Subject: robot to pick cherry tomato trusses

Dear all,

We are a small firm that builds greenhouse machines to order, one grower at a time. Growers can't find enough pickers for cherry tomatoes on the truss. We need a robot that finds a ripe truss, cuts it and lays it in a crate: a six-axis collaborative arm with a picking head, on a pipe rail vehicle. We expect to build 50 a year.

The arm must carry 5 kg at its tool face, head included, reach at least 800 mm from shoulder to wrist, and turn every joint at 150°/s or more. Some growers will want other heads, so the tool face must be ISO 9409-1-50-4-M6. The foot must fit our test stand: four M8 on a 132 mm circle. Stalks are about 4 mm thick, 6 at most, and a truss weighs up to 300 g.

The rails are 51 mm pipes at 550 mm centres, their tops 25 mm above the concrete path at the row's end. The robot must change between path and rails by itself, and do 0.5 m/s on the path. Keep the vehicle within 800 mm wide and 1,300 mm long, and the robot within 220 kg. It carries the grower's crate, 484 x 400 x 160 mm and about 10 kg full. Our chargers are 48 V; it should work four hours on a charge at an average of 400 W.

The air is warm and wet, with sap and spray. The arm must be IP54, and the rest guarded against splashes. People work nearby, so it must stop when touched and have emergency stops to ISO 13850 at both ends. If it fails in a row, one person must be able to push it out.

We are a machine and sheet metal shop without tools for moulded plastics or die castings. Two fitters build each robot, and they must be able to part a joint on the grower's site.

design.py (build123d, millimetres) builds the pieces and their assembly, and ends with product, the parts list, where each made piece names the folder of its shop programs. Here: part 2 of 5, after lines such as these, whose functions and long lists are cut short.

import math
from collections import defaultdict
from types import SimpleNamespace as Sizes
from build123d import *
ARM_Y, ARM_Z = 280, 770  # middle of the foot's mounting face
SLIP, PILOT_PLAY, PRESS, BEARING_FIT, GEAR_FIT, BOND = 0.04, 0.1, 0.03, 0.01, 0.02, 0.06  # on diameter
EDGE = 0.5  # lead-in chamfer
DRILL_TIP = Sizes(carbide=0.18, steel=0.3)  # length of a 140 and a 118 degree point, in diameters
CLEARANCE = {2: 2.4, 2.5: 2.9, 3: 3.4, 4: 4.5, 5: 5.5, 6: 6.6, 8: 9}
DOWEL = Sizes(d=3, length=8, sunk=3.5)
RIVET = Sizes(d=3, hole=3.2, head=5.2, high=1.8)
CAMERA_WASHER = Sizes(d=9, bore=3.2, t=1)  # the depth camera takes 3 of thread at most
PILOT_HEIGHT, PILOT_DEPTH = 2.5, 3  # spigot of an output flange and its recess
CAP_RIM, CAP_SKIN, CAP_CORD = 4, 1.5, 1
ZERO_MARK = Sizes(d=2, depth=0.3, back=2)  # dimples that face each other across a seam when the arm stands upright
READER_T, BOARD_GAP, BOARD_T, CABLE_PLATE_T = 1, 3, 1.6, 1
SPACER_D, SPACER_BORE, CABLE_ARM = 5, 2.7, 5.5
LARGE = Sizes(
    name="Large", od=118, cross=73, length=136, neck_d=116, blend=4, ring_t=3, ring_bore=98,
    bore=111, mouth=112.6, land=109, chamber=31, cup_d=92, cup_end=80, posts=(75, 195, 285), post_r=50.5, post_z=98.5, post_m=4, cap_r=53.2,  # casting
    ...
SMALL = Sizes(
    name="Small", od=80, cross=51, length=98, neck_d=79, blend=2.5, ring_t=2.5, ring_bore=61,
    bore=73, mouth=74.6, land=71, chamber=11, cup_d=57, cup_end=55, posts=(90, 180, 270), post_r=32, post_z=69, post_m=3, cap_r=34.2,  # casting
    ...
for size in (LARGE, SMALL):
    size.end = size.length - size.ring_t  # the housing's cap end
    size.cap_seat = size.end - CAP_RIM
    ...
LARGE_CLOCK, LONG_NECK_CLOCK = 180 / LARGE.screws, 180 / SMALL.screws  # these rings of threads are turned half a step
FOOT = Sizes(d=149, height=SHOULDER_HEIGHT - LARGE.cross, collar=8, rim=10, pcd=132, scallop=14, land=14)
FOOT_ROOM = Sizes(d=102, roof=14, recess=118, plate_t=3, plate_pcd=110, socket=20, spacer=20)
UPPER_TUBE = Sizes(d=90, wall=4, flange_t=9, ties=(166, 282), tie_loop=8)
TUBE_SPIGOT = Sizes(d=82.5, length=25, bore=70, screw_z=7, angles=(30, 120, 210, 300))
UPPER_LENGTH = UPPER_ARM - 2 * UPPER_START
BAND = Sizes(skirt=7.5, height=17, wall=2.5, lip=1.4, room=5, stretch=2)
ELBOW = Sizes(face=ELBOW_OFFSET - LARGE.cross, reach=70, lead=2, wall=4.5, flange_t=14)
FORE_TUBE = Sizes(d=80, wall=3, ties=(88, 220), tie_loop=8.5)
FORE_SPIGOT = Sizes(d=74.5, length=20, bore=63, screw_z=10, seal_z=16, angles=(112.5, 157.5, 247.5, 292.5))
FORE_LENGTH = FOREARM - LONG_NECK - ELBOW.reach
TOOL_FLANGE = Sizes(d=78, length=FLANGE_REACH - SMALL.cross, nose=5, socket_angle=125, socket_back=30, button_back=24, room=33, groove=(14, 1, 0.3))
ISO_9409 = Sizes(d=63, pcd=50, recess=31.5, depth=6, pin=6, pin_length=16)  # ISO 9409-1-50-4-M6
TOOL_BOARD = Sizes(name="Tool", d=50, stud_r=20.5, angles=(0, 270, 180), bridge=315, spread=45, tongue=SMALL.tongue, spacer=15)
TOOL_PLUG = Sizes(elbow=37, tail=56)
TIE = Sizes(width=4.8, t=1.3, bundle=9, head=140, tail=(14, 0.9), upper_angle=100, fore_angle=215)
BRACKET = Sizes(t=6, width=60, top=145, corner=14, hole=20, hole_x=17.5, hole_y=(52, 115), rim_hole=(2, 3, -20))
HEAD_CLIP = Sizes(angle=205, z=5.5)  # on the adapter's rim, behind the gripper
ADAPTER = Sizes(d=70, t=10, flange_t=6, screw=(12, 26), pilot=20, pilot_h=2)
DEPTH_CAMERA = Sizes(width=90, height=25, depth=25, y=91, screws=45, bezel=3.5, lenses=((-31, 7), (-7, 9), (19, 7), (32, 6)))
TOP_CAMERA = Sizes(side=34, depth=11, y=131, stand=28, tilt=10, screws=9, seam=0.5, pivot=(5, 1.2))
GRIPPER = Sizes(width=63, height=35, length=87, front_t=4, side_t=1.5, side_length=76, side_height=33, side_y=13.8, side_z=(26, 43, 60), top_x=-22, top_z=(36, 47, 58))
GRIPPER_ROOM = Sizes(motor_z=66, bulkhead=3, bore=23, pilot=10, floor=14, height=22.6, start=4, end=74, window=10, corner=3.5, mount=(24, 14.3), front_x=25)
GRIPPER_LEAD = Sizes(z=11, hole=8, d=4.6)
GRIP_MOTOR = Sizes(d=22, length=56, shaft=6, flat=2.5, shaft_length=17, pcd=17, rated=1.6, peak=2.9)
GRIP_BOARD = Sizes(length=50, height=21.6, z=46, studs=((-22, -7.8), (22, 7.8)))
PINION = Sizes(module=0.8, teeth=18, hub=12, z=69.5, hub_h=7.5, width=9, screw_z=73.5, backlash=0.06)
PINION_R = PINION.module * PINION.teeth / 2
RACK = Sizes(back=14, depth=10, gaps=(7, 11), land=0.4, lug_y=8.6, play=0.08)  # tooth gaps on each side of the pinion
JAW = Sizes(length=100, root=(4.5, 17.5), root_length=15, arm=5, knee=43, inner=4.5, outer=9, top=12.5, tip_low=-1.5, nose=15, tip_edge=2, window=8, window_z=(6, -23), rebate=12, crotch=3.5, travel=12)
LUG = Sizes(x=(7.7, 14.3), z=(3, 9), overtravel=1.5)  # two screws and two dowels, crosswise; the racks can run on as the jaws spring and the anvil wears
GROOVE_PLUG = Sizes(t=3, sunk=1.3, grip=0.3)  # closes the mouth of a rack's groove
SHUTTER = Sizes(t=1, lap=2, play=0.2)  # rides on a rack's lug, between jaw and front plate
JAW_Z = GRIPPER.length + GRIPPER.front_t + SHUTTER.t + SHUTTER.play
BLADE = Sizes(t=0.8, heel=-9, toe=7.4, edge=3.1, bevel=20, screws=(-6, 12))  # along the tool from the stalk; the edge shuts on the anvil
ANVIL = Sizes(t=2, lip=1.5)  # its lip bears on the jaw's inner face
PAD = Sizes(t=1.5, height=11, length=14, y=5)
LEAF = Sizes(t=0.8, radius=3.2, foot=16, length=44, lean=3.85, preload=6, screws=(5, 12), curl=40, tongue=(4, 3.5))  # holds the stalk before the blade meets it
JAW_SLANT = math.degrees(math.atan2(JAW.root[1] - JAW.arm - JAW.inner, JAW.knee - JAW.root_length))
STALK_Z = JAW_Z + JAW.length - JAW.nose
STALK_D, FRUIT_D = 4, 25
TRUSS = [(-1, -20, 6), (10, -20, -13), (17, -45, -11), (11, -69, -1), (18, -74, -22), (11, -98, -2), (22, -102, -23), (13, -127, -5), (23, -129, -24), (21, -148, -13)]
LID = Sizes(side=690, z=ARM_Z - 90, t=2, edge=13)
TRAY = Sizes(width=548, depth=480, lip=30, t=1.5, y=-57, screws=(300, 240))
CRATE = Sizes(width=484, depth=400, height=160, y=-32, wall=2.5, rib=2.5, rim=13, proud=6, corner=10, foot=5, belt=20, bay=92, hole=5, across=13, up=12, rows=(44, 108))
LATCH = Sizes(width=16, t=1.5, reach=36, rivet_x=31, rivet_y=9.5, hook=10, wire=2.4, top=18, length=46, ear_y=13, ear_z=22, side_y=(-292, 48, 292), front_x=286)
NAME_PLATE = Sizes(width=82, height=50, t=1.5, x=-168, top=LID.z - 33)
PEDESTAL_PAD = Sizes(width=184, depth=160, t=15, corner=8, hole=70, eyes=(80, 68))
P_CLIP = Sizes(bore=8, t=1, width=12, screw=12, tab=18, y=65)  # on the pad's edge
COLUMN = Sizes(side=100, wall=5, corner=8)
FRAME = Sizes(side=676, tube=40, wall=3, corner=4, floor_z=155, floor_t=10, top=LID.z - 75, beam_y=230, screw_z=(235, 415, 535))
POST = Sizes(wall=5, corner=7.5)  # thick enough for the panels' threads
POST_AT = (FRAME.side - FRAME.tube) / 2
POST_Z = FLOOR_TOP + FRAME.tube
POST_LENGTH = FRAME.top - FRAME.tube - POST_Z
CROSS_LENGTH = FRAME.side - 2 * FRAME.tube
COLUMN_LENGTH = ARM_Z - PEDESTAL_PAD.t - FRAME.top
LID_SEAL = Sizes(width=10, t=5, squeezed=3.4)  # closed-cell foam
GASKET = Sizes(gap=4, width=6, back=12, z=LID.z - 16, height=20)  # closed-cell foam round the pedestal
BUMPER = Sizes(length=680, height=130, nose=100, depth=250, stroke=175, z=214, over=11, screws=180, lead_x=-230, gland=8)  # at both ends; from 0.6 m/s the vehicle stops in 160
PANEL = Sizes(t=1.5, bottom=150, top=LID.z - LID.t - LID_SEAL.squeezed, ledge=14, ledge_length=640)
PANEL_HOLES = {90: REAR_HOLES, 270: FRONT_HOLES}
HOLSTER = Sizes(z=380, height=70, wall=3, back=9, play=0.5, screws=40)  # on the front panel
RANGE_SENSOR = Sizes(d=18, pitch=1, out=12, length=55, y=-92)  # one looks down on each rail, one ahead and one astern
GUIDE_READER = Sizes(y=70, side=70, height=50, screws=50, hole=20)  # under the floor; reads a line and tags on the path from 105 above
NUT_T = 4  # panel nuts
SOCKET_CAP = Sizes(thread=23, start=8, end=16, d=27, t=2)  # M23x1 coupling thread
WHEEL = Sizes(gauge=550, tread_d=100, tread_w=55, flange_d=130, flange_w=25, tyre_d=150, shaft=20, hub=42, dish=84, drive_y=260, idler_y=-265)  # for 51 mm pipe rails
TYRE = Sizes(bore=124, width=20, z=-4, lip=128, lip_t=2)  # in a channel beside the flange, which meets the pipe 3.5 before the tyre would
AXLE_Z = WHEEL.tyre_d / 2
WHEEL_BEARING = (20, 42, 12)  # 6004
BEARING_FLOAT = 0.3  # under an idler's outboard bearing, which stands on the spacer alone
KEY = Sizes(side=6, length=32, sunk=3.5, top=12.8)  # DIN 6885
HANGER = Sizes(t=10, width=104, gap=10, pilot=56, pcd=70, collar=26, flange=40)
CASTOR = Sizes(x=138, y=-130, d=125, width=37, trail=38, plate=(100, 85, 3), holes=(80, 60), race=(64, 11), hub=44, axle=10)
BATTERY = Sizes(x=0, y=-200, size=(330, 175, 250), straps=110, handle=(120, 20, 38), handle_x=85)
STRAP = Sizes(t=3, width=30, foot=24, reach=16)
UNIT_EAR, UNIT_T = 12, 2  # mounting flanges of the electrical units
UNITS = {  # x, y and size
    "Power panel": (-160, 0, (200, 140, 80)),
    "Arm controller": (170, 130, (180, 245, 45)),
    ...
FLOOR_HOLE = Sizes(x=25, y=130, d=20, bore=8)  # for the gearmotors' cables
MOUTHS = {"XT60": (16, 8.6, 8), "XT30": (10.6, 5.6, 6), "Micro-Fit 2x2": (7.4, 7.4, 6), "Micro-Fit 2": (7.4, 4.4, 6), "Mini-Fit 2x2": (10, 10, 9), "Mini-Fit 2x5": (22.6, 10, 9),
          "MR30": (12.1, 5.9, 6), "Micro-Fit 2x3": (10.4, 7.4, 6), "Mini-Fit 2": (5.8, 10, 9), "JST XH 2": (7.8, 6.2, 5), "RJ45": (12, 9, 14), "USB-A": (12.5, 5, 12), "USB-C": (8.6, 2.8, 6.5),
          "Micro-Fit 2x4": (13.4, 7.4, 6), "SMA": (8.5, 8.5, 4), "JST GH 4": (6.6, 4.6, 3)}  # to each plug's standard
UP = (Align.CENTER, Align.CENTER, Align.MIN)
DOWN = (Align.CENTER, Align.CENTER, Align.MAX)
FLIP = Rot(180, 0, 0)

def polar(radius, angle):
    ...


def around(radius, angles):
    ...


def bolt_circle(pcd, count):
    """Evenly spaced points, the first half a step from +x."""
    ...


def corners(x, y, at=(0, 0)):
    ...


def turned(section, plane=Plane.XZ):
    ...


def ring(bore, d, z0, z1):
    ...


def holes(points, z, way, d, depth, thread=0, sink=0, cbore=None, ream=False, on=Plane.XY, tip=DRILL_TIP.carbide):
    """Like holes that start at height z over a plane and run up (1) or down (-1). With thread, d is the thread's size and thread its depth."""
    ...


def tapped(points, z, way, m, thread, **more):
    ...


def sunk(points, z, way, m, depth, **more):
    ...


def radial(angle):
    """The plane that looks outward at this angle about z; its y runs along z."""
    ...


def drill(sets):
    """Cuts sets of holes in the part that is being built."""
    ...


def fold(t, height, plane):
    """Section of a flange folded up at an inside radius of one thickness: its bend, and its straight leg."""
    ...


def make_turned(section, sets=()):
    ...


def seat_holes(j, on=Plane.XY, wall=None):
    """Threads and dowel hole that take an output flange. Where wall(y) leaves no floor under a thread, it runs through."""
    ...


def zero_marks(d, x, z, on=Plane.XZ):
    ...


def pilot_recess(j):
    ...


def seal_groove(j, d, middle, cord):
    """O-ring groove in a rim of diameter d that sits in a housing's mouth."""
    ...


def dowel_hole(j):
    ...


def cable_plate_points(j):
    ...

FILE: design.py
# ================================================================ foot, tubes, elbow and tool flange
def foot_section():
    top, roof = FOOT.height, FOOT.height - FOOT_ROOM.roof
    return [(FOOT_ROOM.d, roof, 3), (FOOT_ROOM.d, FOOT_ROOM.plate_t + 3), (FOOT_ROOM.recess, FOOT_ROOM.plate_t + 3), (FOOT_ROOM.recess, 0, EDGE), (FOOT.d, 0, EDGE), (FOOT.d, FOOT.rim),
            (LARGE.od, top - FOOT.collar), (LARGE.od, top, 0.3), (LARGE.pilot, top, EDGE), (LARGE.pilot, roof, EDGE)]


def foot_points():
    return around(FOOT.pcd / 2, (0, 90, 180, 270))


def foot_pins():
    return around(FOOT.pcd / 2 + 2, (45, 225))


def foot_top_holes():
    bolts = holes(foot_points(), FOOT.height, -1, CLEARANCE[8], FOOT.height + 0.5, cbore=(FOOT.scallop, FOOT.height - FOOT.land))
    return [bolts, *seat_holes(LARGE, Plane.XY.offset(FOOT.height))]


def foot_bottom_holes():
    return [tapped(bolt_circle(FOOT_ROOM.plate_pcd, 4), FOOT_ROOM.plate_t + 3, 1, 3, 7), holes(foot_pins(), 0, 1, ISO_9409.pin + 0.1, 9, sink=7)]


def foot_marks():
    return zero_marks(LARGE.od, 0, FOOT.height - ZERO_MARK.back)


def make_foot():
    return make_turned(foot_section(), foot_top_holes() + foot_bottom_holes() + foot_marks())


def socket_plate_plan():
    with BuildSketch() as plan:
        Circle((FOOT_ROOM.recess - 0.5) / 2)
        Circle((FOOT_ROOM.socket + 0.3) / 2, mode=Mode.SUBTRACT)
        with Locations(*bolt_circle(FOOT_ROOM.plate_pcd, 4)):
            Circle(CLEARANCE[3] / 2, mode=Mode.SUBTRACT)
    return plan.sketch


def socket_plate_holes():
    return [tapped(cable_plate_points(SMALL), FOOT_ROOM.plate_t, -1, 2.5, FOOT_ROOM.plate_t + 1)]


def make_socket_plate():
    """Closes the foot from below and carries the arm's socket"""
    with BuildPart() as plate:
        extrude(socket_plate_plan(), FOOT_ROOM.plate_t)
        drill(socket_plate_holes())
    return plate.part


def make_panel_socket():
    """Round power socket; its collar seats on z = 0 and its thread points down"""
    d = FOOT_ROOM.socket
    return make_turned([(0, -12), (d, -12), (d, 0), (d + 7, 0), (d + 7, 3), (d + 3, 3), (d + 3, 16), (d, 16), (d, 6), (d - 4, 6), (d - 4, 15), (0, 15)])


def make_socket_cap():
    c = SOCKET_CAP
    return make_turned([(0, c.end), (c.thread, c.end), (c.thread, c.start), (c.d, c.start, EDGE), (c.d, c.end + c.t, 1), (0, c.end + c.t)])


def make_panel_nut(d):
    with BuildPart() as nut:
        with BuildSketch():
            RegularPolygon(d / 2 + 2.5, 6, major_radius=False)
            Circle(d / 2, mode=Mode.SUBTRACT)
        extrude(amount=NUT_T)
    return nut.part


def tube_section(tube, spigot, length):
    """A drawn tube, bored true at both ends for its spigots."""
    bore, seat = tube.d - 2 * tube.wall, spigot.length + 1
    return [(spigot.d, 0, EDGE), (tube.d, 0, 0.3), (tube.d, length, 0.3), (spigot.d, length, EDGE), (spigot.d, length - seat), (bore, length - seat - 1), (bore, seat + 1), (spigot.d, seat)]


def tube_holes(tube, spigot, length):
    return [sunk([(0, spigot.screw_z), (0, length - spigot.screw_z)], tube.d / 2, -1, 4, tube.wall + 1, on=radial(a)) for a in spigot.angles]


def spigot_holes(spigot, z, bore, angles=None):
    return [tapped([(0, z + spigot.screw_z)], spigot.d / 2, -1, 4, min((spigot.d - bore) / 2 + 2, 8.5), on=radial(a)) for a in angles or spigot.angles]


def make_upper_tube():
    return make_turned(tube_section(UPPER_TUBE, TUBE_SPIGOT, UPPER_LENGTH), tube_holes(UPPER_TUBE, TUBE_SPIGOT, UPPER_LENGTH))


def make_forearm_tube():
    return make_turned(tube_section(FORE_TUBE, FORE_SPIGOT, FORE_LENGTH), tube_holes(FORE_TUBE, FORE_SPIGOT, FORE_LENGTH))


def tube_flange_section():
    pilot, spigot, t = LARGE.pilot - PILOT_PLAY, TUBE_SPIGOT.d - BOND, UPPER_TUBE.flange_t
    top = t + TUBE_SPIGOT.length
    return [(TUBE_SPIGOT.bore, -PILOT_HEIGHT, 1), (pilot, -PILOT_HEIGHT, EDGE), (pilot, 0), (LARGE.neck_d, 0), (LARGE.neck_d, t), (spigot, t), (spigot, top, 1), (TUBE_SPIGOT.bore, top, 1)]


def tube_flange_holes():
    return [holes(bolt_circle(LARGE.pcd, LARGE.screws), 0, 1, CLEARANCE[LARGE.m], UPPER_TUBE.flange_t + 0.5), dowel_hole(LARGE)]


def make_tube_flange():
    return make_turned(tube_flange_section(), tube_flange_holes() + spigot_holes(TUBE_SPIGOT, UPPER_TUBE.flange_t, TUBE_SPIGOT.bore))


def band_section():
    """A rubber cuff over the screws of a tube flange."""
    skirt, grip = LARGE.neck_d - 2 * BAND.wall, UPPER_TUBE.d + 4
    return [(UPPER_TUBE.d, 0), (grip, 0), (grip + 0.5, BAND.room), (grip + 3, BAND.skirt + 1), (grip + 7, BAND.skirt + 1), (skirt - 0.5, BAND.room), (skirt, 0), (LARGE.neck_d, 0), (LARGE.neck_d - 0.5, BAND.skirt),
            (UPPER_TUBE.d + 2 * BAND.lip, BAND.height), (UPPER_TUBE.d - BAND.stretch, BAND.height)]


def make_band():
    return make_turned(band_section())


def forearm_spigot_section():
    pilot, spigot, bore = SMALL.pilot - PILOT_PLAY, FORE_SPIGOT.d - BOND, SMALL.pilot - 4
    return [(bore, -PILOT_HEIGHT, EDGE), (pilot, -PILOT_HEIGHT, EDGE), (pilot, 0), (spigot, 0, 0.3), *seal_groove(SMALL, spigot, FORE_SPIGOT.seal_z, CAP_CORD),
            (spigot, FORE_SPIGOT.length, 1), (bore, FORE_SPIGOT.length, 1)]


def forearm_spigot_holes():
    return [holes(bolt_circle(SMALL.pcd, SMALL.screws), 0, 1, CLEARANCE[SMALL.m], FORE_SPIGOT.length + 0.5), dowel_hole(SMALL)]


def forearm_spigot_cross_holes():
    return spigot_holes(FORE_SPIGOT, 0, SMALL.pilot - 4, [90 - LONG_NECK_CLOCK - a for a in FORE_SPIGOT.angles])


def make_forearm_spigot():
    return make_turned(forearm_spigot_section(), forearm_spigot_holes() + forearm_spigot_cross_holes())


ELBOW_SEAT = Plane((-ELBOW.face, 0, 0), x_dir=(0, *polar(1, -LARGE_CLOCK)), z_dir=(-1, 0, 0))


def elbow_bend(wall=0):
    """Round sections that narrow from the joint to the forearm; throat and back follow quarter ellipses."""
    x0, big, small, sections = ELBOW.lead - ELBOW.face, LARGE.od / 2, FORE_TUBE.d / 2, []
    top = ELBOW.reach - ELBOW.lead
    for angle in range(0, 91, 15):
        cos, sin = polar(1, angle)
        throat = Vector(x0 - (x0 + small) * sin, 0, top - (top - big) * cos)
        back = Vector(x0 - (x0 - small) * sin, 0, top - (top + big) * cos)
        plane = Plane((throat + back) / 2, x_dir=throat - back, z_dir=Vector(0, 1, 0).cross(throat - back))
        sections.append(Face(Wire.make_circle((throat - back).length / 2 - wall, plane)))
    return sections


def elbow_skin(stock=0):
    with BuildPart() as skin:
        loft(elbow_bend())
        with Locations(ELBOW_SEAT.offset(stock)):
            Cylinder(LARGE.od / 2, ELBOW.lead + stock, align=DOWN, rotation=(0, 0, -90 - LARGE_CLOCK))
        start, top = ELBOW.reach - ELBOW.lead, ELBOW.reach + FORE_SPIGOT.length
        spigot = [(FORE_TUBE.d, ELBOW.reach), (FORE_SPIGOT.d - BOND, ELBOW.reach), (FORE_SPIGOT.d - BOND, top, EDGE)]
        revolve(turned([(0, start), (FORE_TUBE.d, start), *([(FORE_TUBE.d, top + stock)] if stock else spigot), (0, top + stock)], Plane.XZ.rotated((0, 0, 180))), Axis.Z)
    return skin.part


def elbow_room(prints=0):
    with BuildPart() as room:
        loft(elbow_bend(ELBOW.wall))
        split(bisect_by=ELBOW_SEAT.offset(-ELBOW.flange_t), keep=Keep.BOTTOM)
        split(bisect_by=Plane.XY.offset(ELBOW.reach - 6), keep=Keep.BOTTOM)
        with Locations(ELBOW_SEAT.offset(prints)):
            Cylinder(LARGE.pilot / 2 - 2, ELBOW.flange_t + 1 + prints, align=DOWN)
        with Locations((0, 0, ELBOW.reach - 8)):
            Cylinder(FORE_SPIGOT.bore / 2, FORE_SPIGOT.length + 8 + prints, align=UP)
    return room.part


def elbow_marks():
    return zero_marks(LARGE.od + 0.1, ZERO_MARK.back - ELBOW.face, 0)


def make_elbow():
    skin, room, recess = elbow_skin(), elbow_room(), pilot_recess(LARGE)
    with BuildPart() as elbow:
        add(skin)
        add(room, mode=Mode.SUBTRACT)
        with Locations(ELBOW_SEAT):
            add(recess, mode=Mode.SUBTRACT)
        drill(seat_holes(LARGE, ELBOW_SEAT) + spigot_holes(FORE_SPIGOT, ELBOW.reach, FORE_SPIGOT.bore) + elbow_marks())
    return elbow.part


def tool_flange_section():
    face, t, (back, width, depth) = -TOOL_FLANGE.length, TOOL_FLANGE, TOOL_FLANGE.groove
    groove = [(t.d, face + back), (t.d - 2 * depth, face + back), (t.d - 2 * depth, face + back + width), (t.d, face + back + width)]
    return [(0, face + ISO_9409.depth), (ISO_9409.recess, face + ISO_9409.depth), (ISO_9409.recess, face, EDGE), (ISO_9409.d, face, EDGE), (ISO_9409.d, face + t.nose),
            (t.d, face + t.nose, 1.5), *groove, (t.d, 0, 0.3), (SMALL.pilot, 0, EDGE), (SMALL.pilot, -t.room), (0, -t.room)]


def tool_face_holes():
    """ISO 9409-1-50-4-M6"""
    face = -TOOL_FLANGE.length
    return [tapped(bolt_circle(ISO_9409.pcd, 4), face, 1, 6, 11), holes([(0, -ISO_9409.pcd / 2)], face, 1, ISO_9409.pin, 8, ream=True, sink=ISO_9409.pin + 0.6)]


def tool_board_points():
    return around(TOOL_BOARD.stud_r, TOOL_BOARD.angles)


def tool_back_holes():
    return [*seat_holes(SMALL), tapped(tool_board_points(), -TOOL_FLANGE.room, -1, 2.5, 6.5)]


def tool_side_holes():
    """Spot-faced threads for the tool socket and the teach button."""
    t = TOOL_FLANGE
    places = ((t.socket_angle, t.socket_back, 12), (0, t.button_back, 10))
    return [tapped([(0, back - t.length)], t.d / 2, -1, m, (t.d - SMALL.pilot) / 2 + 3, cbore=(m + 4, 1.5), on=radial(-angle)) for angle, back, m in places]


def tool_flange_marks():
    return zero_marks(TOOL_FLANGE.d, 0, -ZERO_MARK.back, Plane.YZ)


def make_tool_flange():
    return make_turned(tool_flange_section(), tool_face_holes() + tool_back_holes() + tool_side_holes() + tool_flange_marks())


def make_tool_board():
    return make_turned(ring(0, TOOL_BOARD.d, 0, BOARD_T), [holes(tool_board_points(), 0, 1, SPACER_BORE, BOARD_T)])


def make_tool_socket():
    return make_turned([(0, -9), (12, -9), (12, 0), (15, 0), (15, 4), (12, 4), (12, 15), (0, 15)])


def make_teach_button():
    return make_turned([(0, -9), (10, -9), (10, 0), (13, 0), (13, 1.5, EDGE), (8, 1.5), (8, 2.2, 0.3), (0, 2.2)])


def make_tool_plug():
    """Angled M12 plug; its tail points along -x."""
    with BuildPart() as plug:
        revolve(turned([(0, 15), (12, 15), (12, 6), (15, 6), (15, 20), (13, 20), (13, TOOL_PLUG.elbow), (0, TOOL_PLUG.elbow)]), Axis.Z)
        tail = Plane((0, 0, TOOL_PLUG.elbow), x_dir=(0, 0, 1), z_dir=(0, -1, 0))
        revolve(turned([(0, -8), (14, -8, 3), (14, 36), (11, 40), (8, TOOL_PLUG.tail), (0, TOOL_PLUG.tail)], tail), Axis(tail.origin, tail.y_dir))
    return plug.part


def make_cable_tie(tube):
    """Drawn shut round a tube and the camera cables, which lie at +x."""
    d, loop = tube.d, tube.tie_loop
    with BuildPart() as tie:
        with BuildSketch():
            for grow, mode in ((TIE.t, Mode.ADD), (0, Mode.SUBTRACT)):
                big, small, apart = d / 2 + grow, loop / 2 + grow, (d + loop) / 2
                lean = math.degrees(math.acos((big - small) / apart))
                (x0, y0), (x1, y1) = polar(big, lean), polar(small, lean)
                Circle(big, mode=mode)
                Polygon((x0, -y0), (apart + x1, -y1), (apart + x1, y1), (x0, y0), align=None, mode=mode)
                with Locations((apart, 0)):
                    Circle(small, mode=mode)
            with Locations(Rot(0, 0, TIE.head) * Pos(d / 2 + TIE.t + 1.5, 0)):
                Rectangle(4, 7)
                Rectangle(*TIE.tail, rotation=-70, align=(Align.MIN, Align.CENTER))
        extrude(amount=TIE.width / 2, both=True)
    return tie.part


# ================================================================ picking head
def camera_points():
    return [(way * DEPTH_CAMERA.screws / 2, DEPTH_CAMERA.y) for way in (-1, 1)]


def top_camera_points():
    return [(way * TOP_CAMERA.screws / 2, TOP_CAMERA.y) for way in (-1, 1)]


def bracket_holes():
    depth, (rim_d, rim_depth, rim_angle) = BRACKET.t + 0.5, BRACKET.rim_hole
    return [holes(camera_points() + top_camera_points(), BRACKET.t, -1, CLEARANCE[3], depth), holes([(0, ISO_9409.pcd / 2)], BRACKET.t, -1, ISO_9409.pin + 0.2, depth),
            holes([(0, BRACKET.t / 2)], ADAPTER.d / 2, -1, rim_d, rim_depth, on=radial(rim_angle), tip=DRILL_TIP.steel)]


def bracket_plan():
    with BuildSketch() as plan:
        Rectangle(BRACKET.width, BRACKET.top, align=(Align.CENTER, Align.MIN))
        fillet(plan.vertices().group_by(Axis.Y)[-1], BRACKET.corner)
        Circle(ADAPTER.d / 2)
        Circle(ISO_9409.recess / 2 + 0.25, mode=Mode.SUBTRACT)
        with Locations(*[(way * BRACKET.hole_x, y) for way in (-1, 1) for y in BRACKET.hole_y]):
            Circle(BRACKET.hole / 2, mode=Mode.SUBTRACT)
        with Locations(*bolt_circle(ISO_9409.pcd, 4)):
            Circle(CLEARANCE[6] / 2, mode=Mode.SUBTRACT)
    return plan.sketch


def make_camera_bracket():
    with BuildPart() as bracket:
        extrude(bracket_plan(), BRACKET.t)
        drill(bracket_holes())
    return bracket.part


def adapter_section():
    """Its spigot passes through the bracket into the recess of ISO 9409-1-50-4-M6."""
    spigot, tip = ISO_9409.recess - SLIP, -BRACKET.t - ISO_9409.depth + 2
    return [(ADAPTER.pilot, tip, EDGE), (spigot, tip, EDGE), (spigot, 0), (ADAPTER.d, 0, EDGE), (ADAPTER.d, ADAPTER.t, EDGE), (ADAPTER.pilot, ADAPTER.t, EDGE)]


def adapter_holes():
    t = ADAPTER.t
    return [sunk(bolt_circle(ISO_9409.pcd, 4), t, -1, 6, t + 0.5), tapped(corners(*ADAPTER.screw), t, -1, 4, t + 1.5), holes([(0, ISO_9409.pcd / 2)], t, -1, ISO_9409.pin + 0.1, t + 0.5)]


def clip_hole():
    return [tapped([(0, HEAD_CLIP.z)], ADAPTER.d / 2, -1, 5, 8, on=radial(HEAD_CLIP.angle))]


def make_adapter():
    return make_turned(adapter_section(), adapter_holes() + clip_hole())


def gripper_flange_section():
    pilot = ADAPTER.pilot - SLIP
    return [(0, -ADAPTER.pilot_h), (pilot, -ADAPTER.pilot_h, EDGE), (pilot, 0), (ADAPTER.d, 0, EDGE), (ADAPTER.d, ADAPTER.flange_t, EDGE), (0, ADAPTER.flange_t)]


def gripper_flange_holes():
    depth = ADAPTER.flange_t + 0.5
    return [sunk(corners(*GRIPPER_ROOM.mount), 0, 1, 3, depth), holes(corners(*ADAPTER.screw), 0, 1, CLEARANCE[4], depth)]


def make_gripper_flange():
    return make_turned(gripper_flange_section(), gripper_flange_holes())


def side_points():
    return [(way * GRIPPER.side_y, z) for way in (-1, 1) for z in GRIPPER.side_z]


def front_points():
    return [(way * GRIPPER_ROOM.front_x, 0) for way in (-1, 1)]


def gripper_holes():
    """By the face that they are drilled from."""
    g, room = GRIPPER, GRIPPER_ROOM
    floor = room.motor_z + room.bulkhead
    return {
        "back": [tapped(corners(*room.mount), 0, 1, 3, 7)],
        "front": [tapped(front_points(), g.length, -1, 3, 9), holes(bolt_circle(GRIP_MOTOR.pcd, 4), floor, -1, CLEARANCE[2], room.bulkhead + 0.5), holes([(0, 0)], floor, -1, room.pilot, room.bulkhead + 2, ream=True)],
        "left": [tapped(side_points(), -g.width / 2, 1, 2.5, 5.5, on=Plane.YZ), tapped([(y, GRIP_BOARD.z + x) for x, y in GRIP_BOARD.studs], -room.floor, 1, 2.5, 8, on=Plane.YZ)],
        "right": [tapped(side_points(), g.width / 2, -1, 2.5, 5.5, on=Plane.YZ)],
        "top": [tapped([(g.top_x, z) for z in g.top_z], -g.height / 2, 1, 2, 3.5, on=Plane.XZ)],
    }


def rack_groove():
    """Near and far wall of a rack's groove, from the tool axis."""
    return PINION_R - PINION.module - RACK.play, RACK.back + RACK.play


def key_hole():
    """A key reaches the pinion's set screw from below, and a screw then plugs its way"""
    return [tapped([(0, PINION.screw_z)], GRIPPER.height / 2, -1, 4, GRIPPER.height / 2 - GRIPPER_ROOM.bore / 2 + 2, on=Plane.XZ)]


def make_gripper_body():
    g, room = GRIPPER, GRIPPER_ROOM
    near, far = rack_groove()
    with BuildPart() as body:
        Box(g.width, g.height, g.length, align=UP)
        Cylinder(room.bore / 2, room.motor_z, align=UP, mode=Mode.SUBTRACT)
        with Locations((0, 0, room.motor_z + room.bulkhead)):
            Cylinder(room.bore / 2, g.length, align=UP, mode=Mode.SUBTRACT)
        for way in (-1, 1):
            with Locations((0, way * (near + far) / 2, g.length)):
                Box(g.width, far - near, RACK.depth, align=DOWN, mode=Mode.SUBTRACT)
            with BuildSketch(Plane.YZ.offset(way * room.floor)):
                with Locations((0, (room.start + room.end) / 2)):
                    RectangleRounded(room.height, room.end - room.start, room.corner)
            extrude(amount=way * g.width, mode=Mode.SUBTRACT)
        with BuildSketch(Plane.YZ):
            with Locations((0, room.start + room.window / 2)):
                RectangleRounded(room.height, room.window, room.corner)
        extrude(amount=-room.floor, mode=Mode.SUBTRACT)
        drill(sum(gripper_holes().values(), key_hole()))
    return body.part


def make_side_plate(lead=False):
    with BuildPart() as plate:
        with BuildSketch():
            with Locations((0, GRIPPER.side_length / 2 + 0.5)):
                RectangleRounded(GRIPPER.side_height, GRIPPER.side_length, 1)
            with Locations(*side_points()):
                Circle(CLEARANCE[2.5] / 2, mode=Mode.SUBTRACT)
            if lead:
                with Locations((0, GRIPPER_LEAD.z)):
                    Circle(GRIPPER_LEAD.hole / 2, mode=Mode.SUBTRACT)
        extrude(amount=GRIPPER.side_t)
    return plate.part


def make_lead_plate():
    return make_side_plate(lead=True)


def make_groove_plug():
    near, far = rack_groove()
    with BuildPart() as plug:
        Box(far - near + GROOVE_PLUG.grip, RACK.depth + GROOVE_PLUG.grip, GROOVE_PLUG.t, align=UP)
    return plug.part


def lug_slot():
    """Inner and outer end, middle and width of a slot in the front plate."""
    return JAW.root[0] - LUG.overtravel, JAW.root[1] + JAW.travel, (RACK.lug_y + JAW.top) / 2, JAW.top - RACK.lug_y + 0.6


def make_shutter():
    """Covers its slot over the jaw's whole travel."""
    s, (inner, outer, y, width) = SHUTTER, lug_slot()
    with BuildPart() as shutter:
        with BuildSketch():
            with Locations(((JAW.travel - inner - outer) / 2, y)):
                RectangleRounded(outer - inner + JAW.travel + 2 * s.lap, width + 2 * s.lap, s.lap)
            with Locations((-sum(JAW.root) / 2, y)):
                Rectangle(JAW.root[1] - JAW.root[0] + s.play, JAW.top - RACK.lug_y + s.play, mode=Mode.SUBTRACT)
        extrude(amount=s.t)
    return shutter.part


def front_plate_plan():
    """Keeps the racks in their grooves; the outer ends of its slots stop the open jaws."""
    inner, outer, y, width = lug_slot()
    with BuildSketch() as plan:
        RectangleRounded(GRIPPER.width + 2 * GRIPPER.side_t, GRIPPER.height, 1)
        with Locations(*[Rot(0, 0, a) * Pos(-(inner + outer) / 2, y) for a in (0, 180)]):
            Rectangle(outer - inner, width, mode=Mode.SUBTRACT)
    return plan.sketch


def make_front_plate():
    with BuildPart() as plate:
        extrude(front_plate_plan(), GRIPPER.front_t)
        drill(front_plate_holes())
    return plate.part


def front_plate_holes():
    return [sunk(front_points(), GRIPPER.front_t, -1, 3, GRIPPER.front_t + 0.5)]


def make_gripper_board():
    with BuildPart() as board:
        with BuildSketch():
            Rectangle(GRIP_BOARD.length, GRIP_BOARD.height)
            with Locations(*GRIP_BOARD.studs):
                Circle(SPACER_BORE / 2, mode=Mode.SUBTRACT)
        extrude(amount=BOARD_T)
    return board.part


def grip_motor_threads():
    return [tapped(bolt_circle(GRIP_MOTOR.pcd, 4), 0, -1, 2, 4)]


def make_grip_motor():
    m, pilot = GRIP_MOTOR, GRIPPER_ROOM.pilot - SLIP
    return make_turned([(0, -m.length), (m.d - 1, -m.length), (m.d - 1, -m.length / 2), (m.d, -m.length / 2), (m.d, 0), (pilot, 0), (pilot, 2), (m.shaft + 0.1, 2), (m.shaft + 0.1, -6), (0, -6)], grip_motor_threads())


def make_grip_motor_shaft():
    m = GRIP_MOTOR
    with BuildPart() as shaft:
        revolve(turned(ring(0, m.shaft - 0.02, -5.9, m.shaft_length)), Axis.Z)
        with Locations((0, -m.flat, 3)):
            Box(m.shaft, m.shaft, m.shaft_length, align=(Align.CENTER, Align.MAX, Align.MIN), mode=Mode.SUBTRACT)
    return shaft.part


def pinion_section():
    bore, tip, top = 2 * GRIP_MOTOR.flat, 2 * (PINION_R + PINION.module), PINION.hub_h + PINION.width
    return [(bore, 0), (PINION.hub, 0, 0.3), (PINION.hub, PINION.hub_h), (tip, PINION.hub_h), (tip, top), (bore, top)]


def pinion_bore():
    """Its flat carries the torque; the set screw only keeps the pinion in place."""
    with BuildSketch() as bore:
        Circle(GRIP_MOTOR.shaft / 2)
        with Locations((0, -GRIP_MOTOR.flat - SLIP / 2)):
            Rectangle(GRIP_MOTOR.shaft, GRIP_MOTOR.shaft, align=(Align.CENTER, Align.MAX), mode=Mode.SUBTRACT)
    return bore.sketch


def pinion_holes():
    return [tapped([(0, PINION.screw_z - PINION.z)], PINION.hub / 2, -1, 3, 5, on=Plane.XZ)]


def make_pinion():
    m, pressure = PINION.module, math.radians(20)
    base, root = PINION_R * math.cos(pressure), PINION_R - 1.25 * m
    gap = (math.pi * m / 2 + PINION.backlash) / (2 * PINION_R) - (math.tan(pressure) - pressure)
    radii = [base + k * (PINION_R + 1.2 * m - base) / 4 for k in range(5)]
    flank = [polar(r, math.degrees(gap + math.tan(math.acos(base / r)) - math.acos(base / r))) for r in radii]
    other, foot = [(x, -y) for x, y in flank], polar(root, math.degrees(gap))
    bore = pinion_bore()
    with BuildPart() as pinion:
        revolve(turned(pinion_section()), Axis.Z)
        extrude(bore, PINION.hub_h + PINION.width, mode=Mode.SUBTRACT)
        with BuildSketch(mode=Mode.PRIVATE) as space:
            with BuildLine():
                Spline(*flank)
                Spline(*other)
                Line(flank[-1], other[-1])
                Polyline(flank[0], foot, (foot[0], -foot[1]), other[0])
            make_face()
        with BuildSketch(Plane.XY.offset(PINION.hub_h)):
            with PolarLocations(0, PINION.teeth, 180 / PINION.teeth):
                add(space.sketch)
        extrude(amount=PINION.width, mode=Mode.SUBTRACT)
        drill(pinion_holes())
    return pinion.part


def jaw_points(side):
    return [(side * x, JAW_Z + z) for x, z in zip(LUG.x, LUG.z)]


def jaw_pins(side):
    return [(side * x, JAW_Z + z) for x, z in zip(LUG.x, reversed(LUG.z))]


def rack_holes():
    depth = JAW.top - RACK.lug_y + 0.5
    return [holes(jaw_points(-1), -JAW.top, 1, CLEARANCE[3], depth, on=Plane.XZ), holes(jaw_pins(-1), -JAW.top, 1, DOWEL.d, depth + 1, ream=True, on=Plane.XZ)]


def rack_levels():
    """Back and front of the toothed bar, and the tip of its lug."""
    return GRIPPER.length - RACK.depth + RACK.play / 2, GRIPPER.length - RACK.play / 2, JAW_Z + JAW.rebate


def make_rack():
    m, (back, front, tip) = PINION.module, rack_levels()
    pitch = math.pi * m
    flank, half, middle = math.tan(math.radians(20)), (pitch / 2 + PINION.backlash) / 2, (RACK.gaps[1] - RACK.gaps[0]) * pitch / 2
    with BuildPart() as rack:
        with BuildSketch(Plane.XY.offset(back)):
            with Locations((middle, PINION_R - m)):
                Rectangle(sum(RACK.gaps) * pitch + 2 * RACK.land, RACK.back - PINION_R + m, align=(Align.CENTER, Align.MIN))
            with Locations((middle, PINION_R)), GridLocations(pitch, 0, sum(RACK.gaps), 1):
                Polygon((-half - m * flank, -m), (half + m * flank, -m), (half - 1.25 * m * flank, 1.25 * m), (1.25 * m * flank - half, 1.25 * m), align=None, mode=Mode.SUBTRACT)
        extrude(amount=front - back)
        with Locations((-JAW.root[1], RACK.lug_y, front)):
            Box(JAW.root[1] - JAW.root[0], JAW.top - RACK.lug_y, tip - front, align=Align.MIN)
        drill(rack_holes())
    return rack.part


def jaw_plan(side):
    """Seen from above: a root block, a cranked arm and a narrow nose."""
    (inner, outer), root, knee, tip = JAW.root, JAW_Z + JAW.root_length, JAW_Z + JAW.knee, JAW_Z + JAW.length
    points = [(inner, JAW_Z), (outer, JAW_Z), (outer, root), (JAW.outer, knee + 4), (JAW.outer, tip - JAW.tip_edge), (JAW.outer - JAW.tip_edge, tip), (JAW.inner, tip), (JAW.inner, knee), (outer - JAW.arm, root), (inner, root)]
    with BuildSketch(Plane.XZ) as plan:
        Polygon(*[(side * x, z) for x, z in points][::side], align=None)
        fillet(plan.vertices().sort_by_distance((side * (outer - JAW.arm), root, 0))[0], JAW.crotch)
    return plan.sketch


def cutter_points(side):
    """The screws of blade or anvil, seen from above with the stalk at the origin and the jaws' tips toward -y."""
    return [(side * (JAW.inner + JAW.outer) / 2, -along) for along in BLADE.screws]


LEAF_SEAT = Plane(Pos(-JAW.inner, PAD.y, JAW_Z + JAW.knee) * Rot(0, JAW_SLANT - 90, 0))  # at the blade jaw's knee, with z into the jaw


def leaf_points():
    return [(-x, 0) for x in LEAF.screws]


def jaw_holes(side):
    """The last are drilled from above, the others in a jig."""
    lug = [tapped(jaw_points(side), side * RACK.lug_y, -side, 3, 7, on=Plane.XZ), holes(jaw_pins(side), side * RACK.lug_y, -side, DOWEL.d, 5.5, ream=True, on=Plane.XZ)]
    window = holes([(PAD.y, STALK_Z + z) for z in JAW.window_z], side * JAW.outer, -side, JAW.window, JAW.outer - JAW.inner + 0.5, on=Plane.YZ)
    leaf = [tapped(leaf_points(), 0, 1, 2, JAW.arm + 1.5, on=LEAF_SEAT)] if side < 0 else []
    return [*lug, window, *leaf, tapped([(x, STALK_Z - y) for x, y in cutter_points(side)], -JAW.top, 1, 2, 6, on=Plane.XZ)]


def make_jaw(side):
    root, knee, tip = JAW_Z + JAW.root_length, JAW_Z + JAW.knee, JAW_Z + JAW.length
    plan = jaw_plan(side)
    with BuildPart() as jaw:
        extrude(plan, JAW.top, both=True)
        with BuildSketch(Plane.YZ):
            Polygon((-JAW.top, JAW_Z), (JAW.top, JAW_Z), (JAW.top, tip), (JAW.tip_low, tip), (JAW.tip_low, knee), (-JAW.top, root), align=None)
        extrude(amount=JAW.root[1], both=True, mode=Mode.INTERSECT)
        with Locations((0, -side * (RACK.lug_y + JAW.top / 2), JAW_Z)):
            Box(GRIPPER.width, JAW.top, JAW.rebate, align=UP, mode=Mode.SUBTRACT)
        drill(jaw_holes(side))
    return jaw.part


def make_blade_jaw():
    return make_jaw(-1)


def make_anvil_jaw():
    return make_jaw(1)


def cutter_plan(side):
    """Blade or anvil; their slanted noses lead the stalk in."""
    points = [(side * JAW.outer, BLADE.heel), (BLADE.edge, BLADE.heel), (BLADE.edge, BLADE.toe), (side * JAW.inner, JAW.nose),
              (side * (JAW.outer - JAW.tip_edge), JAW.nose), (side * JAW.outer, JAW.nose - JAW.tip_edge)]
    with BuildSketch() as plan:
        Polygon(*[(x, -along) for x, along in points][::side], align=None)
        with Locations(*cutter_points(side)):
            Circle(CLEARANCE[2] / 2, mode=Mode.SUBTRACT)
    return plan.sketch


def make_blade():
    with BuildPart() as blade:
        extrude(cutter_plan(-1), BLADE.t)
        split(bisect_by=Plane(Pos(BLADE.edge, 0, 0) * Rot(0, BLADE.bevel, 0)), keep=Keep.BOTTOM)
    return blade.part


def make_anvil():
    with BuildPart() as anvil:
        extrude(cutter_plan(1), ANVIL.t)
        with Locations((BLADE.edge, -BLADE.toe, -ANVIL.lip)):
            Box(JAW.inner - BLADE.edge, BLADE.toe - BLADE.heel, ANVIL.lip, align=Align.MIN)
    return anvil.part


def make_grip_leaf():
    """As it sits on a stalk; free, it stands further from its jaw. A thick stalk presses its curled tongue into the jaw's window."""
    t, turn, (width, reach) = LEAF.t, JAW_SLANT - LEAF.lean, LEAF.tongue
    axis = Axis((0, 0, t + LEAF.radius), (0, -1, 0))
    tip = Pos(axis.position) * Rot(0, -turn, 0) * Pos(LEAF.length + t, 0, -t - LEAF.radius)
    with BuildPart() as leaf:
        Box(LEAF.foot, PAD.height, t, align=(Align.MAX, Align.CENTER, Align.MIN))
        section = leaf.faces().sort_by(Axis.X)[-1]
        revolve(section, axis, turn)
        extrude(section.rotate(axis, turn), LEAF.length)
        tongue = Face.make_rect(width, t, Plane.YZ.shift_origin((0, 0, t / 2)))
        extrude(tip * tongue, -t)
        revolve(tip * tongue, Axis((tip * Pos(axis.position)).position, axis.direction), LEAF.curl)
        extrude(tip * tongue.rotate(axis, LEAF.curl), reach)
        drill([holes(leaf_points(), t, -1, CLEARANCE[2], t)])
    return leaf.part


def make_jaw_pad():
    with BuildPart() as pad:
        with BuildSketch():
            RectangleRounded(PAD.height, PAD.length, 1)
        extrude(amount=PAD.t)
    return pad.part


def depth_camera_threads():
    return [tapped(camera_points(), 0, 1, 3, 5)]

def make_depth_camera():
    c = DEPTH_CAMERA
    with BuildPart() as case:
        with BuildSketch():
            with Locations((0, c.y)):
                SlotOverall(c.width, c.height)
        extrude(amount=c.depth)
        fillet(case.edges().group_by(Axis.Z)[0], 4)
        fillet(case.edges().group_by(Axis.Z)[-1], 1.5)
        with BuildSketch(Plane.XY.offset(c.depth)):
            with Locations((0, c.y)):
                SlotOverall(c.width - 2 * c.bezel, c.height - 2 * c.bezel)
        extrude(amount=-2, mode=Mode.SUBTRACT)
        with Locations(Pos(-c.width / 2, c.y, c.depth / 2) * Rot(0, -90, 0)):
            Box(*MOUTHS["USB-C"], align=DOWN, mode=Mode.SUBTRACT)
        drill(depth_camera_threads())
    return case.part


def make_camera_washer():
    return make_turned(ring(CAMERA_WASHER.bore, CAMERA_WASHER.d, 0, CAMERA_WASHER.t))


def make_depth_camera_window():
    c = DEPTH_CAMERA
    with BuildPart() as glass:
        with BuildSketch(Plane.XY.offset(c.depth)):
            with Locations((0, c.y)):
                SlotOverall(c.width - 2 * c.bezel, c.height - 2 * c.bezel)
        extrude(amount=-2)
        for x, d in c.lenses:
            with Locations((x, c.y, c.depth)):
                Cone(d / 4, d / 2, 1.2, align=DOWN, mode=Mode.SUBTRACT)
    return glass.part


def top_camera_threads():
    return [tapped(top_camera_points(), 0, 1, 3, 5)]


TOP_CAMERA_HEAD = Pos(0, TOP_CAMERA.y, TOP_CAMERA.stand) * Rot(TOP_CAMERA.tilt, 0, 0)
TOP_CAMERA_SOCKET = TOP_CAMERA_HEAD * Pos(-12, -13, -TOP_CAMERA.depth / 2) * FLIP


def make_top_camera():
    c, mouth = TOP_CAMERA, socket_mouth("JST GH 4")
    with BuildPart() as camera:
        with Locations((0, c.y, 0)):  # tilting yoke
            Box(c.side + 3, 9, c.stand + 3, align=UP)
        with Locations((0, c.y, 8)):
            Box(c.side - 0.5, 9, c.stand, align=UP, mode=Mode.SUBTRACT)
        with BuildSketch(Plane(TOP_CAMERA_HEAD)):
            RectangleRounded(c.side, c.side, 2)
        extrude(amount=c.depth / 2, both=True)
        with BuildSketch(Plane(TOP_CAMERA_HEAD).offset(c.depth / 4)):  # seam of the front cover
            RectangleRounded(c.side, c.side, 2)
            RectangleRounded(c.side - 2 * c.seam, c.side - 2 * c.seam, 2 - c.seam, mode=Mode.SUBTRACT)
        extrude(amount=c.seam, mode=Mode.SUBTRACT)
        with Locations(Pos(0, c.y, c.stand) * Rot(0, 90, 0)):  # heads of the pivot screws
            Cylinder(c.pivot[0] / 2, c.side + 3 + 2 * c.pivot[1])
        with Locations(TOP_CAMERA_HEAD * Pos(0, 0, c.depth / 2)):
            Cone(2, 5, 1.5, align=DOWN, mode=Mode.SUBTRACT)
        with Locations(TOP_CAMERA_SOCKET):
            add(mouth, mode=Mode.SUBTRACT)
        drill(top_camera_threads())
    return camera.part


def twig(a, b, d=STALK_D):
    a, b = Vector(a), Vector(b)
    with Locations(Plane(a, z_dir=b - a)):
        Cylinder(d / 2, (b - a).length, align=UP)


def make_truss():
    """As cut; it hangs along -y from the blade."""
    with BuildPart() as truss:
        twig((0, JAW.top - 0.1, 0), (0, TRUSS[0][1], 0))
        for last, spot in zip(TRUSS, TRUSS[1:]):
            twig(last, spot)
        for spot in TRUSS:
            with Locations(spot):
                Sphere(FRUIT_D / 2)
    return truss.part


def make_tomato(d):
    """Lies on its flattened blossom end."""
    with BuildPart() as fruit:
        with Locations((0, 0, 0.46 * d)):
            Sphere(d / 2)
        split(bisect_by=Plane.XY)
    return fruit.part


# ================================================================ vehicle
def pan_sides(width, depth, t):
    """For each edge: its direction, the sizes across and along it, and how far it stops short of the corner."""
    return [(angle, width, depth, t + 0.2) for angle in (0, 180)] + [(angle, depth, width, 0) for angle in (90, 270)]


def make_pan(width, depth, height, t):
    """A sheet with four edges folded up and their corners closed."""
    with BuildPart() as pan:
        Box(width - 4 * t, depth - 4 * t, t, align=UP)
        for angle, out, along, lap in pan_sides(width, depth, t):
            bend, leg = fold(t, height, Plane((*polar(out / 2 - 2 * t, angle), 0), x_dir=polar(1, angle), z_dir=polar(1, angle - 90)))
            extrude(bend, along / 2 - 2 * t, both=True)
            extrude(leg, along / 2 - lap, both=True)
    return pan.part


def latch_places():
    """On the lid's top edge, with x outward."""
    sides = [Pos(way * LID.side / 2, y, LID.z) * Rot(0, 0, 90 - 90 * way) for way in (-1, 1) for y in LATCH.side_y]
    return sides + [Pos(way * LATCH.front_x, -LID.side / 2, LID.z) * Rot(0, 0, -90) for way in (-1, 1)]


def catch_rivets():
    return [place * Pos(-LATCH.rivet_x, way * LATCH.rivet_y, LATCH.t) for place in latch_places() for way in (-1, 1)]


def tray_points():
    return corners(TRAY.screws[0] / 2, TRAY.screws[1] / 2, (0, TRAY.y))


def lid_notch():
    """Lets the lid pass the pedestal"""
    with BuildSketch() as notch:
        with Locations((0, -ARM_Y - COLUMN.side / 2)):
            RectangleRounded(COLUMN.side + 2 * GASKET.gap, 2 * (COLUMN.side + GASKET.gap), COLUMN.corner + GASKET.gap)
    return notch.sketch


def make_lid_seal():
    notch = lid_notch()
    with BuildPart() as seal:
        with BuildSketch():
            RectangleRounded(FRAME.side, FRAME.side, LID_SEAL.width + 2)
            RectangleRounded(FRAME.side - 2 * LID_SEAL.width, FRAME.side - 2 * LID_SEAL.width, 2, mode=Mode.SUBTRACT)
            add(notch, mode=Mode.SUBTRACT)
        extrude(amount=LID_SEAL.t)
    return seal.part


def make_pedestal_gasket():
    g = GASKET
    with BuildPart() as gasket:
        with BuildSketch() as plan:
            with Locations((0, (g.back - g.width) / 2)):
                Rectangle(COLUMN.side + 2 * g.width, COLUMN.side + g.width + g.back)
            fillet(plan.vertices().group_by(Axis.Y)[0], COLUMN.corner + g.width)
            RectangleRounded(COLUMN.side, COLUMN.side, COLUMN.corner, mode=Mode.SUBTRACT)
        extrude(amount=g.height)
    return gasket.part


def lid_openings():
    """The lid is folded edges up, so that its y is the vehicle's -y."""
    notch = lid_notch()
    with BuildSketch() as openings:
        with Locations(*[(p.position.X, -p.position.Y) for p in catch_rivets()]):
            Circle(RIVET.hole / 2)
        with Locations(*[(x, -y) for x, y in tray_points()]):
            Circle(RIVET.hole / 2)
        add(notch)
    return openings.sketch


def make_lid():
    pan, openings = make_pan(LID.side, LID.side, LID.edge, LID.t), lid_openings()
    with BuildPart() as lid:
        add(pan)
        extrude(openings, LID.edge, mode=Mode.SUBTRACT)
    return lid.part


def tray_openings():
    with BuildSketch() as openings:
        with GridLocations(*TRAY.screws, 2, 2):
            Circle(RIVET.hole / 2)
    return openings.sketch


def make_tray():
    pan, openings = make_pan(TRAY.width, TRAY.depth, TRAY.lip, TRAY.t), tray_openings()
    with BuildPart() as tray:
        add(pan)
        extrude(openings, TRAY.t, mode=Mode.SUBTRACT)
    return tray.part


def panel_place(angle):
    """A body panel's outer face, at this angle round the vehicle; y is the height and z points inward."""
    return Plane((*polar(FRAME.side / 2 + PANEL.t, angle), 0), x_dir=polar(1, angle - 90), z_dir=polar(1, angle + 180))


def latch_rivets():
    inset = (LID.side - FRAME.side) / 2 - PANEL.t - LATCH.t
    return [place * Pos(-inset, way * LATCH.ear_y, -LATCH.ear_z) * Rot(0, 90, 0) for place in latch_places() for way in (-1, 1)]


def panel_points():
    return [(way * POST_AT, z) for way in (-1, 1) for z in FRAME.screw_z]


def panel_ledges(angle):
    """Middle and length of each ledge; the rear panel's leave room for the pedestal."""
    length = (PANEL.ledge_length - COLUMN.side) / 2 - GASKET.width
    return [(way * (PANEL.ledge_length - length) / 2, length) for way in (-1, 1)] if angle == 90 else [(0, PANEL.ledge_length)]


def bumper_place(angle):
    """On the row of its screws, with y up."""
    return Pos(0, 0, BUMPER.z) * radial(angle).offset(FRAME.side / 2 + PANEL.t).location


def bumper_points():
    return [(way * BUMPER.screws, 0) for way in (-1, 0, 1)]


def bumper_threads():
    return [tapped(bumper_points(), 0, 1, 5, 8)]


def make_safety_bumper():
    """Its top slopes down to the nose. Its lead leaves by either gland."""
    b = BUMPER
    bottom = b.over - b.height
    with BuildPart() as bumper:
        with BuildSketch(Plane.YZ) as section:
            Polygon((bottom, 0), (b.over, 0), (bottom + b.nose, b.depth), (bottom, b.depth), align=None)
            fillet(section.vertices().group_by(Axis.Y)[-1], 0.25 * b.nose)
        extrude(amount=b.length / 2, both=True)
        with BuildSketch(Plane.XZ):
            RectangleRounded(b.length, 2 * b.depth + 2, 0.4 * b.depth)
        extrude(amount=b.height, both=True, mode=Mode.INTERSECT)
        with Locations((b.lead_x, 0), (-b.lead_x, 0)):
            Cylinder(b.gland / 2, b.gland, align=DOWN)
        drill(bumper_threads())
    return bumper.part


def panel_plan(angle):
    """The flat wall of a panel, up to where its ledge bends in."""
    face = panel_place(angle)
    rivets = [face.to_local_coords(place.position) for place in latch_rivets()]
    with BuildSketch() as plan:
        with Locations((0, PANEL.bottom)):
            Rectangle(FRAME.side + 2 * PANEL.t * (angle % 180 > 0) - 0.4, PANEL.top - 3 * PANEL.t - PANEL.bottom, align=(Align.CENTER, Align.MIN))
        for x, length in panel_ledges(angle):
            with Locations((x, PANEL.bottom)):
                Rectangle(length, PANEL.top - 2 * PANEL.t - PANEL.bottom, align=(Align.CENTER, Align.MIN))
        openings = [(x, z, CLEARANCE[6]) for x, z in panel_points()] + [(p.X, p.Y, RIVET.hole) for p in rivets if abs(p.Z) < 2 * LATCH.t]
        if angle % 180:
            openings += [(x, BUMPER.z, CLEARANCE[5]) for x, _ in bumper_points()] + [(way * BUMPER.lead_x, BUMPER.z, BUMPER.gland + 2) for way in (-1, 1)]
        if angle == 270:
            openings += [(x, HOLSTER.z + z, CLEARANCE[5]) for x, z in holster_points()]
        for x, z, d in openings + list(PANEL_HOLES.get(angle, {}).values()):
            with Locations((x, z)):
                Circle(d / 2, mode=Mode.SUBTRACT)
    return plan.sketch


def make_panel(angle):
    plan = panel_plan(angle)
    with BuildPart() as panel:
        extrude(plan, PANEL.t)
        for x, length in panel_ledges(angle):
            for part in fold(PANEL.t, PANEL.ledge, Plane((x, PANEL.top - 2 * PANEL.t, 0), x_dir=(0, 1, 0), z_dir=(1, 0, 0))):
                extrude(part, length / 2, both=True)
    return panel.part


def make_right_panel():
    return make_panel(0)


def make_rear_panel():
    return make_panel(90)


def make_left_panel():
    return make_panel(180)


def make_front_panel():
    return make_panel(270)


def make_name_plate():
    with BuildPart() as plate:
        with BuildSketch():
            RectangleRounded(NAME_PLATE.width, NAME_PLATE.height, 2)
        extrude(amount=NAME_PLATE.t)
    return plate.part


def make_catch_plate():
    """Lies on the lid, turns down over its edge and ends in a hook."""
    t, low, gap = LATCH.t, -LATCH.hook, LATCH.wire + 0.4
    with BuildPart() as catch:
        with BuildSketch(Plane.XZ):
            Polygon((-LATCH.reach, 0), (0, 0), (0, low), (2 * t + gap, low), (2 * t + gap, low + 4), (t + gap, low + 4), (t + gap, low + t), (t, low + t), (t, t), (-LATCH.reach, t), align=None)
        extrude(amount=LATCH.width / 2, both=True)
        with BuildSketch():
            with Locations((-LATCH.rivet_x, 0)):
                SlotCenterToCenter(2 * LATCH.rivet_y, 9, rotation=90)
        extrude(amount=t)
        drill([holes([(-LATCH.rivet_x, way * LATCH.rivet_y) for way in (-1, 1)], t, -1, RIVET.hole, t)])
    return catch.part


def make_toggle_latch():
    """Base, lever and bail, shut past dead centre."""
    t, wire, wall = LATCH.t, LATCH.wire, PANEL.t - (LID.side - FRAME.side) / 2
    bail_x, bail_z, side = t + 0.2 + wire / 2, t + wire / 2 - LATCH.hook, LATCH.width / 2 + 2
    pivot_z = -LATCH.top - LATCH.length / 3
    with BuildPart() as latch:
        with BuildSketch(Plane.YZ.offset(wall)):
            with Locations((0, -LATCH.ear_z)):
                SlotCenterToCenter(2 * LATCH.ear_y, 8)
                with GridLocations(2 * LATCH.ear_y, 0, 2, 1):
                    Circle(RIVET.hole / 2, mode=Mode.SUBTRACT)
        extrude(amount=t)
        with BuildSketch(Plane.XZ):
            end = -LATCH.top - LATCH.length
            Polygon((wall, -LATCH.top), (wall, end + 10), (wall + 4, end + 8), (wall + 6, end), (wall + 7.5, end), (wall + 7, end + 9), (bail_x + 3, pivot_z), (bail_x + 1, -LATCH.top), align=None)
        extrude(amount=LATCH.width / 2, both=True)
        for z in (bail_z, pivot_z):
            twig((bail_x, -side - wire / 2, z), (bail_x, side + wire / 2, z), wire)
        with Locations(*[(bail_x, way * (side - 0.5), (bail_z + pivot_z) / 2) for way in (-1, 1)]):
            Box(4, t, bail_z - pivot_z + 4)
    return latch.part


def crate_wall(length, bays):
    """A wall seen from outside: its ribs, and its fields of holes."""
    c = CRATE
    edge, belt = bays * c.bay / 2, c.height - c.belt
    with BuildSketch() as ribs:
        with Locations((0, c.height / 2)), GridLocations(c.bay, 0, bays + 1, 1):
            Rectangle(c.rib, c.height)
        with Locations(*[(way * (edge + length / 2 - c.rim) / 2, z) for way in (-1, 1) for z in (13, 24, belt + c.belt / 2)]):
            Rectangle(length / 2 - c.rim - edge, c.rib)
        with Locations(*[(way * (edge + length / 2 - c.rim) / 2, 12) for way in (-1, 1)]):
            Rectangle(c.rib, 24)
            with Locations((0, belt - 2)):
                Rectangle(c.rib, c.belt)
    with BuildSketch() as vents:
        with Locations(*[(0, z) for z in c.rows]), GridLocations(c.bay, 0, bays, 1), GridLocations(c.across, c.up, 6, 4):
            Circle(c.hole / 2)
    return ribs.sketch, vents.sketch


def make_crate():
    c = CRATE
    inner, skin = 2 * c.rim, 2 * (c.rim - c.wall)
    walls = [(angle, c.depth, *crate_wall(c.width, 4)) for angle in (90, 270)] + [(angle, c.width, *crate_wall(c.depth, 3)) for angle in (0, 180)]
    with BuildPart() as crate:
        for z, high, less in ((0, c.height, skin), (0, c.rib, skin - 2 * c.proud), (sum(c.rows) / 2, c.rib, skin - 2 * c.proud), (c.height - c.belt - c.rib, c.rib, 0), (c.height - 6, 6, 0)):
            with BuildSketch(Plane.XY.offset(z)):
                RectangleRounded(c.width - less, c.depth - less, c.corner + (skin - less) / 2)
            extrude(amount=high)
        with Locations((0, 0, c.height)), GridLocations(c.width - c.rim - 1, 0, 2, 1):  # handles, with pockets for stacking
            Box(c.rim - 1, 2 * c.bay, c.belt, align=DOWN)
        with Locations((0, 0, c.height)), GridLocations(c.width - c.rim, c.bay / 2, 2, 3):
            Box(c.rim / 2, c.bay / 2 - 6, c.belt - 4, align=DOWN, mode=Mode.SUBTRACT)
        for angle, out, ribs, vents in walls:
            extrude(radial(angle).offset((out - inner) / 2) * ribs, c.wall + c.proud - 0.5)
        for z, high in ((0, c.foot), (c.foot + c.wall, c.height)):
            with BuildSketch(Plane.XY.offset(z)):
                RectangleRounded(c.width - inner, c.depth - inner, c.corner - c.wall)
            extrude(amount=high, mode=Mode.SUBTRACT)
        with BuildSketch():
            with GridLocations(2 * c.across, 2 * c.across, 16, 13):
                Circle(0.7 * c.hole)
        extrude(amount=2 * c.foot, mode=Mode.SUBTRACT)
        extrude([face for angle, out, ribs, vents in walls for face in (radial(angle).offset((out - inner) / 2 - 1) * vents).faces()], c.wall + 2, mode=Mode.SUBTRACT)
    return crate.part


# ---------------------------------------------------------------- frame and running gear
def make_square_tube(side, wall, corner, length, sets=()):
    with BuildPart() as tube:
        with BuildSketch():
            RectangleRounded(side, side, corner)
            RectangleRounded(side - 2 * wall, side - 2 * wall, corner - wall, mode=Mode.SUBTRACT)
        extrude(amount=length)
        drill(sets)
    return tube.part


def make_side_rail():
    return make_square_tube(FRAME.tube, FRAME.wall, FRAME.corner, FRAME.side)


def make_cross_rail():
    return make_square_tube(FRAME.tube, FRAME.wall, FRAME.corner, CROSS_LENGTH)


def post_holes():
    return [tapped([(0, z - POST_Z) for z in FRAME.screw_z], FRAME.tube / 2, -1, 5, POST.wall + 2, on=radial(angle)) for angle in (0, 90)]


def make_post():
    return make_square_tube(FRAME.tube, POST.wall, POST.corner, POST_LENGTH, post_holes())


def make_pedestal_column():
    return make_square_tube(COLUMN.side, COLUMN.wall, COLUMN.corner, COLUMN_LENGTH)


def pad_plan():
    with BuildSketch() as plan:
        RectangleRounded(PEDESTAL_PAD.width, PEDESTAL_PAD.depth, PEDESTAL_PAD.corner)
        Circle(PEDESTAL_PAD.hole / 2, mode=Mode.SUBTRACT)
    return plan.sketch


def pad_holes():
    """The threads at its corners take lifting eyes."""
    t = PEDESTAL_PAD.t
    return [tapped(foot_points() + corners(*PEDESTAL_PAD.eyes), t, -1, 8, t + 2.5), holes(foot_pins(), t, -1, ISO_9409.pin, ISO_9409.pin_length / 2 + 1, ream=True, sink=ISO_9409.pin + 0.6),
            tapped([(P_CLIP.y - P_CLIP.screw, t / 2)], PEDESTAL_PAD.width / 2, -1, 5, 10, on=Plane.YZ)]


def make_pedestal_pad():
    with BuildPart() as pad:
        extrude(pad_plan(), PEDESTAL_PAD.t)
        drill(pad_holes())
    return pad.part


def make_cable_clip():
    """A P-clip; its tab lies on x = 0."""
    c = P_CLIP
    with BuildPart() as clip:
        with BuildSketch():
            Rectangle(2 * c.t, c.tab, align=(Align.MIN, Align.MAX))
            with Locations((c.bore / 2 + c.t, 0)):
                Circle(c.bore / 2 + c.t)
                Circle(c.bore / 2, mode=Mode.SUBTRACT)
        extrude(amount=c.width / 2, both=True)
        drill([holes([(-c.screw, 0)], 2 * c.t, -1, CLEARANCE[5], 2 * c.t, on=Plane.YZ)])
    return clip.part


def unit_points(x, y, size):
    return corners((size[0] + UNIT_EAR) / 2, size[1] / 2 - UNIT_EAR, (x, y))


def strap_points():
    return corners(BATTERY.size[0] / 2 + STRAP.reach, BATTERY.straps / 2, (BATTERY.x, BATTERY.y))


def castor_points():
    return [p for way in (-1, 1) for p in corners(CASTOR.holes[1] / 2, CASTOR.holes[0] / 2, (way * CASTOR.x, CASTOR.y))]


def guide_points():
    return corners(GUIDE_READER.screws / 2, GUIDE_READER.screws / 2, (0, GUIDE_READER.y))


def rail_sensor_points():
    return [(way * WHEEL.gauge / 2, RANGE_SENSOR.y) for way in (-1, 1)]


def floor_plan():
    with BuildSketch() as plan:
        RectangleRounded(FRAME.side - 16, FRAME.side - 16, 8)
        with Locations((-FLOOR_HOLE.x, FLOOR_HOLE.y), (FLOOR_HOLE.x, FLOOR_HOLE.y)):
            Circle(FLOOR_HOLE.d / 2, mode=Mode.SUBTRACT)
        with Locations((0, GUIDE_READER.y)):
            Circle(GUIDE_READER.hole / 2, mode=Mode.SUBTRACT)
        with Locations(*rail_sensor_points()):
            Circle(RANGE_SENSOR.d / 2 + 0.25, mode=Mode.SUBTRACT)
    return plan.sketch


def floor_holes():
    t = FRAME.floor_t
    return [tapped(strap_points() + [p for unit in UNITS.values() for p in unit_points(*unit)], t, -1, 5, t + 2), tapped(castor_points(), t, -1, 8, t + 2.5),
            holes(guide_points(), t, -1, CLEARANCE[5], t + 0.5)]


def make_floor():
    with BuildPart() as floor:
        extrude(floor_plan(), FRAME.floor_t)
        drill(floor_holes())
    return floor.part


def hanger_plan(spigot):
    with BuildSketch() as plan:
        Circle(HANGER.width / 2)
        Rectangle(HANGER.width, FRAME.floor_z - AXLE_Z, align=(Align.CENTER, Align.MIN))
        Circle(spigot / 2 + 0.2, mode=Mode.SUBTRACT)
    return plan.sketch


def motor_hanger_holes():
    return [holes(bolt_circle(HANGER.pcd, 4), HANGER.t, -1, CLEARANCE[6], HANGER.t + 0.5)]


def make_motor_hanger():
    with BuildPart() as hanger:
        extrude(hanger_plan(HANGER.pilot), HANGER.t)
        drill(motor_hanger_holes())
    return hanger.part


def make_idler_hanger():
    with BuildPart() as hanger:
        extrude(hanger_plan(WHEEL.shaft), HANGER.t)
    return hanger.part


def wheel_rim():
    w = WHEEL
    width = w.flange_w + w.tread_w
    return [(w.flange_d, 0, 1), (w.flange_d, w.flange_w - 3, 1), (w.tread_d, w.flange_w), (w.tread_d, width, 2), (w.dish, width, 1), (w.dish, w.hub, 3)]


def drive_wheel_section():
    """The tyre's channel overhangs the heads of the gearmotor's screws."""
    w, t = WHEEL, TYRE
    back, front = t.z - t.lip_t, t.z + t.width
    channel = [(w.dish, 0), (w.dish, back, EDGE), (t.lip, back, 1), (t.lip, t.z), (t.bore, t.z), (t.bore, front), (w.flange_d, front)]
    return [(w.shaft, 0, EDGE), *channel, *wheel_rim()[1:], (w.shaft, w.hub, EDGE)]


def make_drive_wheel():
    with BuildPart() as wheel:
        revolve(turned(drive_wheel_section()), Axis.Z)
        Box(KEY.top, KEY.side, WHEEL.hub, align=(Align.MIN, Align.CENTER, Align.MIN), mode=Mode.SUBTRACT)
    return wheel.part


def idler_wheel_section():
    bore, od, width = WHEEL_BEARING
    seat, floor = od - 2 * BEARING_FIT, WHEEL.hub - width - BEARING_FLOAT
    return [(od - 5, width), (seat, width), (seat, 0, EDGE), *wheel_rim(), (seat, WHEEL.hub, EDGE), (seat, floor), (od - 5, floor)]
